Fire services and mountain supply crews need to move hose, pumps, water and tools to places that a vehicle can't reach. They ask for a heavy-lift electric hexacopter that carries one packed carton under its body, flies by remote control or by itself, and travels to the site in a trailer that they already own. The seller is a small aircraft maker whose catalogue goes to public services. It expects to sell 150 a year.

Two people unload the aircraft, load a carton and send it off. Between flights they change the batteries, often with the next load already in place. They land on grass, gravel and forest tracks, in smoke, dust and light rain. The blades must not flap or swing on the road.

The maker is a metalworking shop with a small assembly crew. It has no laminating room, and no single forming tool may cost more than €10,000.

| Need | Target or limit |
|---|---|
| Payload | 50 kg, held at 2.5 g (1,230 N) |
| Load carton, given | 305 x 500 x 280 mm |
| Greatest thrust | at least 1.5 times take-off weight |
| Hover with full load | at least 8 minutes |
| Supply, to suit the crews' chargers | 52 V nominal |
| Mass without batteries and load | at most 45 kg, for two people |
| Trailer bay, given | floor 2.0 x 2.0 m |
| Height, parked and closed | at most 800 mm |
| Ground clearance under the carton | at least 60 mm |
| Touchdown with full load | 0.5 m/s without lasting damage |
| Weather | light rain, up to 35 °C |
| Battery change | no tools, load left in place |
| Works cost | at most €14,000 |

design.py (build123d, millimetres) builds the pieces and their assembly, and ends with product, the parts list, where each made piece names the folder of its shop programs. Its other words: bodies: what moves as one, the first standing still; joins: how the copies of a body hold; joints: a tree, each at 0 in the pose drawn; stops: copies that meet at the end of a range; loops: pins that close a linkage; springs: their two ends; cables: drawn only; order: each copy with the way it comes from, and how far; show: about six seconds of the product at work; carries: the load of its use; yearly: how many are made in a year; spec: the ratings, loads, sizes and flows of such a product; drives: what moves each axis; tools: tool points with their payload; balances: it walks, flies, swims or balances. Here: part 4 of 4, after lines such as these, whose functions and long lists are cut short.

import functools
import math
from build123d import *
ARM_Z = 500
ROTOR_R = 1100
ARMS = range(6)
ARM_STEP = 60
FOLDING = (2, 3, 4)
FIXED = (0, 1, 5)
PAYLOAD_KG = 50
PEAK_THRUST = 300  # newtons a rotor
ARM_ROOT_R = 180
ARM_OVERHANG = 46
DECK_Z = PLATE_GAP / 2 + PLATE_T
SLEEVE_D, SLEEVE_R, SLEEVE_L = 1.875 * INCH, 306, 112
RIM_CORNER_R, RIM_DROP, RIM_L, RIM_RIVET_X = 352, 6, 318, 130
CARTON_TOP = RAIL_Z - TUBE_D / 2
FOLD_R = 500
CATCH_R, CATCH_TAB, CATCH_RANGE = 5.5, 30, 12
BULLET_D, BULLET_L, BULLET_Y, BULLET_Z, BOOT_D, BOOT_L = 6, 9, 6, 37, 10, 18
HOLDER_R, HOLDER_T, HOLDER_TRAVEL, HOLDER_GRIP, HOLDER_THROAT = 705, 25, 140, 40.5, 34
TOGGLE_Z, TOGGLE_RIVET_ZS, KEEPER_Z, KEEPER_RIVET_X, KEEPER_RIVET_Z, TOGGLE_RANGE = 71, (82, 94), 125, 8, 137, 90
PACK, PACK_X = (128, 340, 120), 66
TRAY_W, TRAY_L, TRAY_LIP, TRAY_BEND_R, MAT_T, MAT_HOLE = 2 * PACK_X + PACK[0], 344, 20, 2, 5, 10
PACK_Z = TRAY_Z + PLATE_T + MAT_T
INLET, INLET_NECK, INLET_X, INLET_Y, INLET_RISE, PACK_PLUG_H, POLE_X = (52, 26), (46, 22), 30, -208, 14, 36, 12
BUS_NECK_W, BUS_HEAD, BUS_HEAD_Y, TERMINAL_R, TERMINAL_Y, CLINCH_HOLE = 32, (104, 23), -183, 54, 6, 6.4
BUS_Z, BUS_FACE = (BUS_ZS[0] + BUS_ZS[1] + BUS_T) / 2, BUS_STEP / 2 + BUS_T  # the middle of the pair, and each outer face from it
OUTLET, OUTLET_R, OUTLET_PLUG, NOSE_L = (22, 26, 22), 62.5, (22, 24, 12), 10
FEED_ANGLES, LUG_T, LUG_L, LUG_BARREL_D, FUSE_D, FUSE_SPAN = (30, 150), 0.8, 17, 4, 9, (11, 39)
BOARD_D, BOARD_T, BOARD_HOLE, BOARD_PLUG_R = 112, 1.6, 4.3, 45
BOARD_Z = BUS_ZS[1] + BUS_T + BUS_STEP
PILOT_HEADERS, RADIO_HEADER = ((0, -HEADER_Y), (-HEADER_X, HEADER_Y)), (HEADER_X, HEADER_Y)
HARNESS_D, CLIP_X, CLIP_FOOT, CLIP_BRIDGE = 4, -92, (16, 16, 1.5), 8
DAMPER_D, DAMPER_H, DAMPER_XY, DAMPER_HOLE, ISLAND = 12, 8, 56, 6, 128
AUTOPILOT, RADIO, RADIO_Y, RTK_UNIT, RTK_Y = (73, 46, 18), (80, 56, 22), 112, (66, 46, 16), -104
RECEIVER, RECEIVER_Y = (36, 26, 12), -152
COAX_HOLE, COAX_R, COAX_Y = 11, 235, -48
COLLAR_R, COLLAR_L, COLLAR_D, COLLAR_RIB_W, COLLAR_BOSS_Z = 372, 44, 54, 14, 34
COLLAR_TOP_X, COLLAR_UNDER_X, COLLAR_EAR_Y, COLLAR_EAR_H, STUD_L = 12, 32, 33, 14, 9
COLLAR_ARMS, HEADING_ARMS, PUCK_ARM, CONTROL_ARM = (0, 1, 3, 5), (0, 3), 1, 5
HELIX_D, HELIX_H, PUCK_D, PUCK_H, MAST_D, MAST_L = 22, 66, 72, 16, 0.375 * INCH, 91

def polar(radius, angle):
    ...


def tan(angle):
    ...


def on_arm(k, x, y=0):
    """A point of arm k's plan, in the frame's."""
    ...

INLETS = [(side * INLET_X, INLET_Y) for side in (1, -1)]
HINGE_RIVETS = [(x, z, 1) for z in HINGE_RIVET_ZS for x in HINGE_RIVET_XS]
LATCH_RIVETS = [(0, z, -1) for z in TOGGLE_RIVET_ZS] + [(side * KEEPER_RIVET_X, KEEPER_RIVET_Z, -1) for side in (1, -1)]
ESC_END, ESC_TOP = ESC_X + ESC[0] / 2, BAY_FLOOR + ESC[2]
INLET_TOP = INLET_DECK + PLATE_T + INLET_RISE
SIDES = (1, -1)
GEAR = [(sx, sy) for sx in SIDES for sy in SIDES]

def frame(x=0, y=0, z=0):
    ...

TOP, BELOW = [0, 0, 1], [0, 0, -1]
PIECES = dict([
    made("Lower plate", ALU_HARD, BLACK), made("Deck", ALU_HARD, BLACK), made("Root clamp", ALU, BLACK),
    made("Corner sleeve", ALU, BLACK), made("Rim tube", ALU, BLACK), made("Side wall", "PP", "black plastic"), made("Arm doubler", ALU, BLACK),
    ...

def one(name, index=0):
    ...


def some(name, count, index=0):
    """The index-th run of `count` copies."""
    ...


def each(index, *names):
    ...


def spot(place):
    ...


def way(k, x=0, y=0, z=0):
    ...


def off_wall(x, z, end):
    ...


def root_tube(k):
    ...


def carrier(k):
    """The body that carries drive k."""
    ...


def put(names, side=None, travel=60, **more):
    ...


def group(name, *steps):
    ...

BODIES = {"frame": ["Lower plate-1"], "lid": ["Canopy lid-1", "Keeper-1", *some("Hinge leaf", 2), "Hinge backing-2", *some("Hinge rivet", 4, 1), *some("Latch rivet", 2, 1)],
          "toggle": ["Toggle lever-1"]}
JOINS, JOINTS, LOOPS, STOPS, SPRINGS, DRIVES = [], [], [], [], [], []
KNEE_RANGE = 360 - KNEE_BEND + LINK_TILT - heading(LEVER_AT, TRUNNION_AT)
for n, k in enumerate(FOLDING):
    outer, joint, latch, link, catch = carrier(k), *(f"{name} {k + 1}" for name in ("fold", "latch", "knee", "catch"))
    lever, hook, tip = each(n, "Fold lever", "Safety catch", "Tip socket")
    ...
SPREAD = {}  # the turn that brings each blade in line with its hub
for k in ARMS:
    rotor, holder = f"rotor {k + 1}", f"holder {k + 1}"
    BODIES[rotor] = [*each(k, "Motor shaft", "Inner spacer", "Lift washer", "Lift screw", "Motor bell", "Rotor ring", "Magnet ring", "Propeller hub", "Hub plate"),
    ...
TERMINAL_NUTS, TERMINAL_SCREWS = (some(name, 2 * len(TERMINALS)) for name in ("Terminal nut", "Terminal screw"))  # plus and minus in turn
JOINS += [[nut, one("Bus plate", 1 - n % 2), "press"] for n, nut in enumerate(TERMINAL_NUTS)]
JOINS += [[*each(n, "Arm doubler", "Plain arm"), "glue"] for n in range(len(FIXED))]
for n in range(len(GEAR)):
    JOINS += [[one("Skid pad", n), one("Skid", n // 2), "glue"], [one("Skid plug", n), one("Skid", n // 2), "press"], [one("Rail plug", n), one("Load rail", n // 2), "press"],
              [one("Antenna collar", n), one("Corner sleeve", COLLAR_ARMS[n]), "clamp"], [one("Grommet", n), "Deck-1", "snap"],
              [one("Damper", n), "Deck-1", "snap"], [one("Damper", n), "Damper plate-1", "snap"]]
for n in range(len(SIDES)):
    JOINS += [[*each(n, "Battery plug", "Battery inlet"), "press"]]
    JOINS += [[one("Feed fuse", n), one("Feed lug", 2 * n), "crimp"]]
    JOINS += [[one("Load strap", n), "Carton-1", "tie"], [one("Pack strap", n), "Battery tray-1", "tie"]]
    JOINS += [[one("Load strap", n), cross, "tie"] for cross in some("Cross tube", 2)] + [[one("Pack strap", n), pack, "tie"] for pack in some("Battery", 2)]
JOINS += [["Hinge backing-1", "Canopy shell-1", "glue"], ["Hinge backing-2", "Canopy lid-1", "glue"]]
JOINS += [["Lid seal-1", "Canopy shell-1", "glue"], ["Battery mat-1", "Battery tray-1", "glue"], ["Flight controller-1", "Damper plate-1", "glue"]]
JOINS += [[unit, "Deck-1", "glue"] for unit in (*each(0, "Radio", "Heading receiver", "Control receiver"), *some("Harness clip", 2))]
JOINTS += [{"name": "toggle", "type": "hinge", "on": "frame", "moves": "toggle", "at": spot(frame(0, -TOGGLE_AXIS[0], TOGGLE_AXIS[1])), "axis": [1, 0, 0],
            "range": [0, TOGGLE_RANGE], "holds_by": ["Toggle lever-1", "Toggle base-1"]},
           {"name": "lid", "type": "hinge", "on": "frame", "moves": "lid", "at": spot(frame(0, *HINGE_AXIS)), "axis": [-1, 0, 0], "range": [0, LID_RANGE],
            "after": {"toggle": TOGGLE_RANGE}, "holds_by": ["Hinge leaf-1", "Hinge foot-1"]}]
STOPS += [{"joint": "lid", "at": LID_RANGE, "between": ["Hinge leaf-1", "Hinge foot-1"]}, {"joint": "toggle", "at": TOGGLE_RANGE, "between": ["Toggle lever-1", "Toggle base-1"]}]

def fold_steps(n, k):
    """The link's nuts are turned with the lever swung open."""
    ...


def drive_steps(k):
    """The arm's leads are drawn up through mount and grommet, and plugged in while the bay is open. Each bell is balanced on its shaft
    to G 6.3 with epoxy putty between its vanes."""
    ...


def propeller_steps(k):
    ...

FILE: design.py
ORDER = [
    group("rim", put("Corner sleeve-1"), *[step for k in ARMS[1:] for step in (put(one("Rim tube", k - 1), way(k - 0.5, 1)), put(one("Corner sleeve", k), way(k, 1), 130))],
          put("Rim tube-6", way(5.5, 1)), put(some("Rim rivet", 12), TOP, 20), *[put(one("Antenna collar", n), way(k, 1)) for n, k in enumerate(COLLAR_ARMS)],
          put(some("Collar bolt", 4), TOP), put(some("Collar nut", 4), BELOW, 20),
          *[step for k in ARMS for step in (put(root_tube(k), way(k, 1), 260), put(one("Root grommet", k), way(k, -1), 20),
                                            put(one("Arm bolt", k), way(k, 0, 1), 70), put(one("Arm nut", k), way(k, 0, -1), 10))],
          *[put(one("Arm doubler", n), way(k, 1), 720) for n, k in enumerate(FIXED)], put(some("Doubler rivet", 3), TOP, 20)),
    group("plus", put("Bus plate-2"), put(TERMINAL_NUTS[::2], BELOW, 20)),
    *[group(f"feed {n + 1}", put(one("Feed lug", 2 * n)), put(one("Feed fuse", n), way(angle / ARM_STEP, 1), 20)) for n, angle in enumerate(FEED_ANGLES)],

    group("bus", put("Bus plate-1"), put(TERMINAL_NUTS[1::2], TOP, 20), put(some("Bus spacer", 3, 1), TOP, 20), put("@plus", TOP, 20),
          *[put([one("Arm outlet", k), *some("Outlet tab", 2, k)], way(k, 1), 30) for k in ARMS],
          *[put([one("Battery inlet", n), *some("Inlet tab", 2, n)], [0, -1, 0], 30) for n in range(len(INLETS))],
          put("@feed 1", TOP, 20), put("@feed 2", TOP, 20), put(some("Feed lug", 4)[1::2], BELOW, 20), put(TERMINAL_SCREWS[::2], TOP), put(TERMINAL_SCREWS[1::2], BELOW)),
    group("deck", put("Deck-1"), put([*some("Canopy post", 4), *some("Tray post", 6)], TOP, 20), put(some("Post screw", 10), BELOW, 20),
          put([*some("Grommet", 4), *some("Damper", 4)], TOP, 20)),
    group("cradle", put("Cross tube-1"), put(some("Drop post", 4)[::2], BELOW, 20), put(some("Load rail", 2), BELOW, 20), put(some("Drop post", 4)[1::2], TOP, 20),
          put("Cross tube-2", TOP, 20), put(some("Drop screw", 4), TOP), put(some("Side stop", 4), TOP), put(some("Rail screw", 8), BELOW, 40),
          *[put(one("Rail plug", n), [0, sy, 0], 20) for n, (sx, sy) in enumerate(GEAR)],
          *[step for n, (sx, sy) in enumerate(GEAR) for step in (put(one("Leg socket", n), [sx, 0, 0]), put(one("Gear bolt", 2 * n + 1), [0, sy, 0]), put(one("Gear nut", 2 * n + 1), [0, -sy, 0], 20))]),
    *[group(f"side {n + 1}", put(one("Skid", n)),
            *[put(one(name, 2 * n + m), [0, sy, 0], 250) for name in ("Skid tee", "Skid pad", "Skid plug") for m, sy in enumerate(SIDES)],
            put(some("Leg", 2, n), TOP), put(some("Tee bolt", 4, n), [sx, 0, 0]), put(some("Tee nut", 4, n), [-sx, 0, 0], 20)) for n, sx in enumerate(SIDES)],
    *[group(name, put(f"Canopy {name}-1"), put(one("Hinge backing", n), [0, -1, 0], 30)) for n, name in enumerate(("shell", "lid"))],
    put("Lower plate-1"), put([*some("Root clamp", 12), *some("Plate spacer", 8), *some("Tie post", 4), *some("Bus spacer", 3)], TOP), put("@rim", TOP), put(some("Root clamp", 12, 1), TOP),
    put(some("Side wall", 6), TOP),
    put("@bus", TOP), put(some("Bus spacer", 3, 2), TOP), put("Hub board-1", TOP), put(some("Bus screw", 3), TOP), put(some("Bus nut", 3), BELOW, 20),
    *[put(one("Arm plug", k), path=[way(k, 2 * NOSE_L), [0, 0, 60]]) for k in ARMS],
    put("@deck", TOP), put(some("Clamp bolt", 24), TOP, 80), put(some("Clamp nut", 24), BELOW, 20),
    put([*some("Tie screw", 4), *some("Inlet screw", 4)], TOP), put("Belly cover-1", BELOW, 20), put(some("Belly screw", 4), BELOW, 20),
    put("@cradle", BELOW), put(some("Socket screw", 8), TOP, 80), put("@side 1", BELOW), put("@side 2", BELOW),
    *[step for n, (sx, sy) in enumerate(GEAR) for step in (put(one("Gear bolt", 2 * n), [0, sy, 0]), put(one("Gear nut", 2 * n), [0, -sy, 0], 20))],
    *[step for n, k in enumerate(FOLDING) for step in fold_steps(n, k)],
    *[step for k in ARMS for step in drive_steps(k)],
    put("Damper plate-1", TOP), put([*each(0, "Flight controller", "Radio", "Heading receiver", "Control receiver"), *some("Harness clip", 2)], TOP),
    put("Battery tray-1", TOP), put(some("Tray screw", 6), TOP), put("Battery mat-1", TOP), put(some("Battery", 2), TOP), put(some("Pack strap", 2), in_place="tied"),
    put(some("Battery plug", 2), TOP, 30), put("@shell", TOP, 200), put(some("Canopy screw", 4), TOP, 20), put("Lid seal-1", TOP, 120), put("@lid", TOP, 120),
    put([*some("Hinge foot", 2), *some("Hinge leaf", 2)], [0, 1, 0], 30), put("Keeper-1", off_wall(0, KEEPER_Z, -1), 30),
    put(["Toggle base-1", "Toggle lever-1"], off_wall(0, KEEPER_Z, -1), 30),
    *[put(one(name, n), off_wall(*at), 15) for name, places in (("Hinge rivet", HINGE_RIVETS), ("Latch rivet", LATCH_RIVETS)) for n, at in enumerate(places)],
    put([*some("Heading antenna", 2), "Receiver mast-1"], TOP, 20), put("Satellite receiver-1", TOP, 20), put([*some("Video whip", 2), "Control whip-1"], BELOW, 20),
    *[step for k in ARMS for step in propeller_steps(k)],
    put("Carton-1", [0, -1, 0], 600), put(some("Load strap", 2), in_place="tied"),
]


def bent(corner_points, radius):
    """A lead's run round its corners, as (point, direction) at each end of each bend."""
    p = [Vector(corner) for corner in corner_points]
    ways = [(b - a).normalized() for a, b in zip(p, p[1:])]
    run = [(p[0], ways[0])]
    for corner, before, after in zip(p[1:], ways, ways[1:]):
        reach = radius * tan(before.get_angle(after) / 2)
        run += [(corner - before * reach, before), (corner + after * reach, after)]
    run += [(p[-1], ways[-1])]
    return [here for here, after in zip(run, run[1:]) if (after[0] - here[0]).length > 0.5] + run[-1:]


def laid(run, k=0, body="frame"):
    """A run given along arm k, in the product's coordinates."""
    return [[body, [round(v, 2) for v in (*on_arm(k, p.X, p.Y), ARM_Z + p.Z)], way(k, *to)] for p, to in run]


def cable(d, colour, through):
    return {"d": d, "finish": f"{colour} rubber", "through": through}


def lead(d, colour, corner_points, k=0, body="frame"):
    return cable(d, colour, laid(bent(corner_points, BEND_SHARE * d), k, body))


def arm_lead(k, d, colour, start, lane, end, loop):
    """From the hub, past the arm's bolt, to the speed controller. In a folding arm the leads cross the fold on the hinge's side, and then lie
    in a loose twist, which gives them their slack. The loop through the mount is (farthest x, y, radius)."""
    (y, z), (x, side, loop_r), turn = lane, loop, math.tau * math.hypot(*lane) / TWIST_PITCH
    root = bent([start, (start[0] + 20, *start[1:]), (ARM_ROOT_R - 10, y, z), (FOLD_R - FOLD_SPAN, y, z)], 6 * d)
    twist = [(Vector(FOLD_R + FOLD_SPAN, y, z), Vector(1, 0, 0))]
    for quarter in range(1, 4 * TWISTS if k in FOLDING else 0):
        angle = math.degrees(math.atan2(z, y)) + 90 * quarter
        twist += [(Vector(FOLD_R + FOLD_SPAN + 10 + quarter * TWIST_PITCH / 4, *polar(math.hypot(*lane), angle)), Vector(1, *polar(turn, angle + 90)).normalized())]
    low, x = end[2] - 2 * loop_r - 0.2, ROTOR_R + x
    rise = bent([(FOLD_R + FOLD_SPAN + 20 + TWISTS * TWIST_PITCH, y, z), (x - 120, y, z), (x - 60, side, low), (x, side, low),
                 (x, side, end[2]), (ROTOR_R + end[0], *end[1:])], loop_r)
    return cable(d, colour, laid(root, k) + laid(twist + rise, k, carrier(k)))


def aerial_lead(k, side, outside, inside):
    """From an antenna, under the rim, up through the deck's grommet and across the deck."""
    y, (x0, y0) = COAX_Y + side * 0.55 * SIGNAL_D, on_arm(k, COAX_R, COAX_Y + side * 0.55 * SIGNAL_D)
    along = [*outside, (SLEEVE_R, y, UNDER_RIM_Z), (COAX_R, y, UNDER_RIM_Z)]
    return lead(SIGNAL_D, "black", [*[(*on_arm(k, r, t), z) for r, t, z in along], (x0, y0, inside[0][2]), *inside])


# Silicone wire of 35 mm2 from the batteries and 8 mm2 along the arms
# At each fold the leads run in a stiff braided sleeve, tied in the stub and free in the outer arm, which feeds them back as the arm is opened.
# That sleeve, the cable ties and the small latching plugs on the thin leads are left out
PACK_LEAD_D, ARM_LEAD_D, SIGNAL_D, THIN_D, BEND_SHARE = 11, 6, 3, 1.6, 3.4
FOLD_SPAN, TWISTS, TWIST_PITCH, LANE_R, LANE_ANGLE, SIGNAL_LANE_ANGLE = 95, 3, 100, 12, 55, 22
POWER_LOOP, SIGNAL_LOOP, SIGNAL_Z, LAMP_LEAD_X, LAMP_LEAD_Z, PACK_LEAD_Z = (8.5, 3.6, 20), (2, 0, 10), 30, 12.6, 42, PACK_Z + 100
UNDER_RIM_Z, DECK_RUN_Z, UPPER_RUN_Z, COLLAR_RUN_Y, DATA_X = -20, DECK_Z + 12, DECK_Z + 22, -33, 12
BOARD_TOP = BOARD_Z + BOARD_T
MOUTH_R, MOUTH_Z, HEADER_Z = BOARD_PLUG_R + 6, BOARD_TOP + 3.5, BOARD_TOP + 7  # where the leads are crimped to their contacts
HARNESS_Z, HARNESS_END, HARNESS_LOOP_X, HARNESS_RAMP = DECK_Z + 16, (9, DECK_Z + 19), -112, (-66, -82)
POLES = (("black", -1), ("red", 1))

# Main rail: two 14S packs in parallel, 52 V (58.8 V full), 340 A in loaded hover, 770 A for seconds at full thrust. Each pack has a 400 A fuse
#   and a lead pair to its keyed anti-spark plug, which is the isolator: 350 A, so that one pack can bear the hover alone, and 500 A for the
#   385 A of full thrust. The inlets' tabs are screwed to the two bus plates.
# Rotors 1 to 6: each has its own 120 A (150 A peak) speed controller, fed by a pair from its 150 A outlet on the bus plates, 57 A in hover and
#   128 A at most; the pair has a plug at each end. The winding's three pins stand in the controller's sockets. A signal lead from the hub
#   board brings throttle and CAN to its isolated inputs, with 10 ohms in its ground; it takes back speed, current and temperature.
#   The drive is sensorless and has no brake. The speed controller gives the arm's lamp 5 V, 0.4 A.
# Avionics feeds A and B: each has its own lugs, a 3 A fuse at the bus, its own plug on the hub board and a 60 V surge clamp.
# 5 V rails A and B, 1.7 A: on each feed a 100 V converter to 12 V and a second one to 5 V. The flight controller runs on either, and feeds
#   the three receivers.
# Harnesses A and B, each on its own plug: A has rail A, the pack voltage and the six pulse throttles; B has rail B and CAN, which carries
#   the throttles too. A speed controller follows either. Each is clipped to the deck, and reaches the floating flight controller in a slack
#   loop. Every plug on the hub board is a latching JST XA.
# 12 V rail, 1 A: a third 100 V converter, on feed B behind a 1 A fuse of its own; it feeds the radio and its fan.
# Sensors: gyroscopes, accelerometers and barometer in the flight controller; pack voltage from the hub board; position and compass
#   from the satellite receiver; heading from the two helical antennas.
# Stop: the transmitter's guarded switch, through the control receiver, cuts all six throttles; a speed controller without either signal stops.
CABLES = []
for k in ARMS:
    CABLES += [arm_lead(k, ARM_LEAD_D, colour, (OUTLET_R + OUTLET[0] + OUTLET_PLUG[0], TERMINAL_Y * pole, BUS_Z), polar(LANE_R, LANE_ANGLE * pole),
                        (ESC_END + BOOT_L, BULLET_Y * pole, BULLET_Z), (POWER_LOOP[0], POWER_LOOP[1] * pole, POWER_LOOP[2])) for colour, pole in POLES]
    CABLES += [arm_lead(k, SIGNAL_D, "grey", (MOUTH_R, 0, MOUTH_Z), polar(LANE_R, SIGNAL_LANE_ANGLE), (ESC_END, 0, SIGNAL_Z), SIGNAL_LOOP)]
    lamp = [(ESC_END, LAMP_LEAD_Z), (LAMP_LEAD_X, LAMP_LEAD_Z), (LAMP_LEAD_X, 0), (ARM_OVERHANG - 8, 0)]
    CABLES += [lead(THIN_D, colour, [(ROTOR_R + x, pole * THIN_D / 2, z) for x, z in lamp], k, carrier(k)) for colour, pole in POLES]

for colour, pole in POLES:
    plug_top, bend = BUS_Z + INLET_TOP + PACK_PLUG_H, BEND_SHARE * PACK_LEAD_D
    for side in SIDES:
        start, x = side * PACK_X - POLE_X * pole, side * INLET_X - POLE_X * pole
        CABLES += [lead(PACK_LEAD_D, colour, [(start, -PACK[1] / 2, PACK_LEAD_Z), (start, INLET_Y, PACK_LEAD_Z), (x, INLET_Y, plug_top + bend / 2), (x, INLET_Y, plug_top)])]
    z, end, out = BUS_Z + pole * (BUS_FACE + LUG_BARREL_D / 2), TERMINAL_R + (FUSE_SPAN[1] if pole > 0 else LUG_L), TERMINAL_R + FUSE_SPAN[1] + 10 - 3 * pole
    CABLES += [lead(THIN_D, colour, [(end, TERMINAL_Y * pole, z), (out, TERMINAL_Y * pole, z), (out, -pole, MOUTH_Z), (MOUTH_R, -pole, MOUTH_Z)], angle / ARM_STEP) for angle in FEED_ANGLES]

PILOT_Y, RADIO_FRONT, RTK_BACK = AUTOPILOT[1] / 2, RADIO_Y - RADIO[1] / 2, RTK_Y + RTK_UNIT[1] / 2
for x, y in PILOT_HEADERS:
    (high, low), clipped, back = HARNESS_RAMP, DECK_Z + CLIP_BRIDGE / 2, math.copysign(HARNESS_END[0], y)
    CABLES += [lead(HARNESS_D, "grey", [(x, y, HEADER_Z), (x, y, HARNESS_Z), (high, y, HARNESS_Z), (low, y, clipped), (HARNESS_LOOP_X, y, clipped),
                                        (HARNESS_LOOP_X, back, clipped), (CLIP_X, back, clipped), (high, back, HARNESS_END[1]), (-AUTOPILOT[0] / 2, back, HARNESS_END[1])])]
for x, sign, end in ((-DATA_X, 1, RADIO_FRONT), (DATA_X, -1, RTK_BACK)):
    run = [(sign * PILOT_Y, UPPER_RUN_Z), (sign * (PILOT_Y + 15), UPPER_RUN_Z), (end - sign * 15, DECK_RUN_Z), (end, DECK_RUN_Z)]
    CABLES += [lead(THIN_D, colour, [(x + 2 * n, y, z) for y, z in run]) for colour, n in ((*POLES, ("grey", 0)) if sign < 0 else (("black", -1), ("grey", 0)))]
for colour, n in (*POLES, ("grey", 0)):
    x = 2 * n - DATA_X
    CABLES += [lead(THIN_D, colour, [(x, -PILOT_Y, UPPER_RUN_Z), (x, RECEIVER_Y, UPPER_RUN_Z), (x, RECEIVER_Y, DECK_Z + RECEIVER[2])])]
for colour, pole in POLES:
    x, y = RADIO_HEADER[0] - 1.25 * pole, RADIO_HEADER[1]
    CABLES += [lead(THIN_D, colour, [(x, y, HEADER_Z), (x, y, DECK_RUN_Z), (x, RADIO_FRONT, DECK_RUN_Z)])]

OVER_R, UNDER_R = COLLAR_R + COLLAR_TOP_X, COLLAR_R + COLLAR_UNDER_X
FROM_HELIX = [(OVER_R, -HELIX_D / 2 - 1, COLLAR_BOSS_Z + 5), (OVER_R, COLLAR_RUN_Y, COLLAR_BOSS_Z + 5), (OVER_R, COLLAR_RUN_Y, UNDER_RIM_Z)]
FROM_PUCK = [(OVER_R, -8, COLLAR_BOSS_Z + MAST_L), (OVER_R, -8, COLLAR_BOSS_Z + 10), (OVER_R, COLLAR_RUN_Y, COLLAR_BOSS_Z - 20), (OVER_R, COLLAR_RUN_Y, UNDER_RIM_Z)]
FROM_VIDEO, FROM_CONTROL = ([(r, -7, -COLLAR_BOSS_Z - 3), (r, -20, -COLLAR_BOSS_Z - 3), (RIM_CORNER_R, COLLAR_RUN_Y, UNDER_RIM_Z)] for r in (UNDER_R, OVER_R))
for k, side in zip(HEADING_ARMS, SIDES):
    CABLES += [aerial_lead(k, -side, FROM_HELIX, [(side * x, RTK_Y, DECK_RUN_Z) for x in (TRAY_W / 2, RTK_UNIT[0] / 2)]),
               aerial_lead(k, side, FROM_VIDEO, [(side * x, RADIO_Y, DECK_RUN_Z) for x in (TRAY_W / 2, RADIO[0] / 2)])]
CABLES += [aerial_lead(PUCK_ARM, 0, FROM_PUCK, [(x, 0, UPPER_RUN_Z) for x in (ISLAND * 0.75, AUTOPILOT[0] / 2)]),
           aerial_lead(CONTROL_ARM, 0, FROM_CONTROL, [(2 * INLET_X, RECEIVER_Y, DECK_RUN_Z), (RECEIVER[0] / 2, RECEIVER_Y, DECK_Z + RECEIVER[2] / 2)])]


def all_of(joint, arms, value, seconds):
    return {"move": {f"{joint} {k + 1}": value for k in arms}, "seconds": seconds}


product = {
    "name": "Heavy-lift electric hexacopter",
    "yearly": 150,
    "balances": True,
    "pieces": PIECES,
    "bodies": BODIES,
    "joins": JOINS,
    "joints": JOINTS,
    "loops": LOOPS,
    "stops": STOPS,
    "springs": SPRINGS,
    "drives": DRIVES,
    "cables": CABLES,
    "order": ORDER,
    "tools": [{"on": "Load rail-1", "at": spot(frame(z=CARTON_TOP)), "payload_kg": PAYLOAD_KG}],
    "carries": [{"on": some("Cross tube", 2), "newtons": 1230}],  # the load at 2.5 g
    "show": [all_of("holder", ARMS, HOLDER_TRAVEL, 0.5), all_of("catch", FOLDING, CATCH_RANGE, 0.2), all_of("knee", FOLDING, KNEE_RANGE, 1),
             all_of("knee", FOLDING, 0, 1), all_of("catch", FOLDING, 0, 0.2), {"move": SPREAD, "seconds": 0.9}, {"light": True, "seconds": 0.2},
             all_of("rotor", ARMS, 1440, 3) | {"steady": True}],
    "spec": {"grams": 53000,
             "volts": 52, "watts": 17000,
             "loads": [{"on": one("Propeller hub", k), "newtons": PEAK_THRUST, "way": TOP} for k in (FIXED[0], FOLDING[0])]},
}
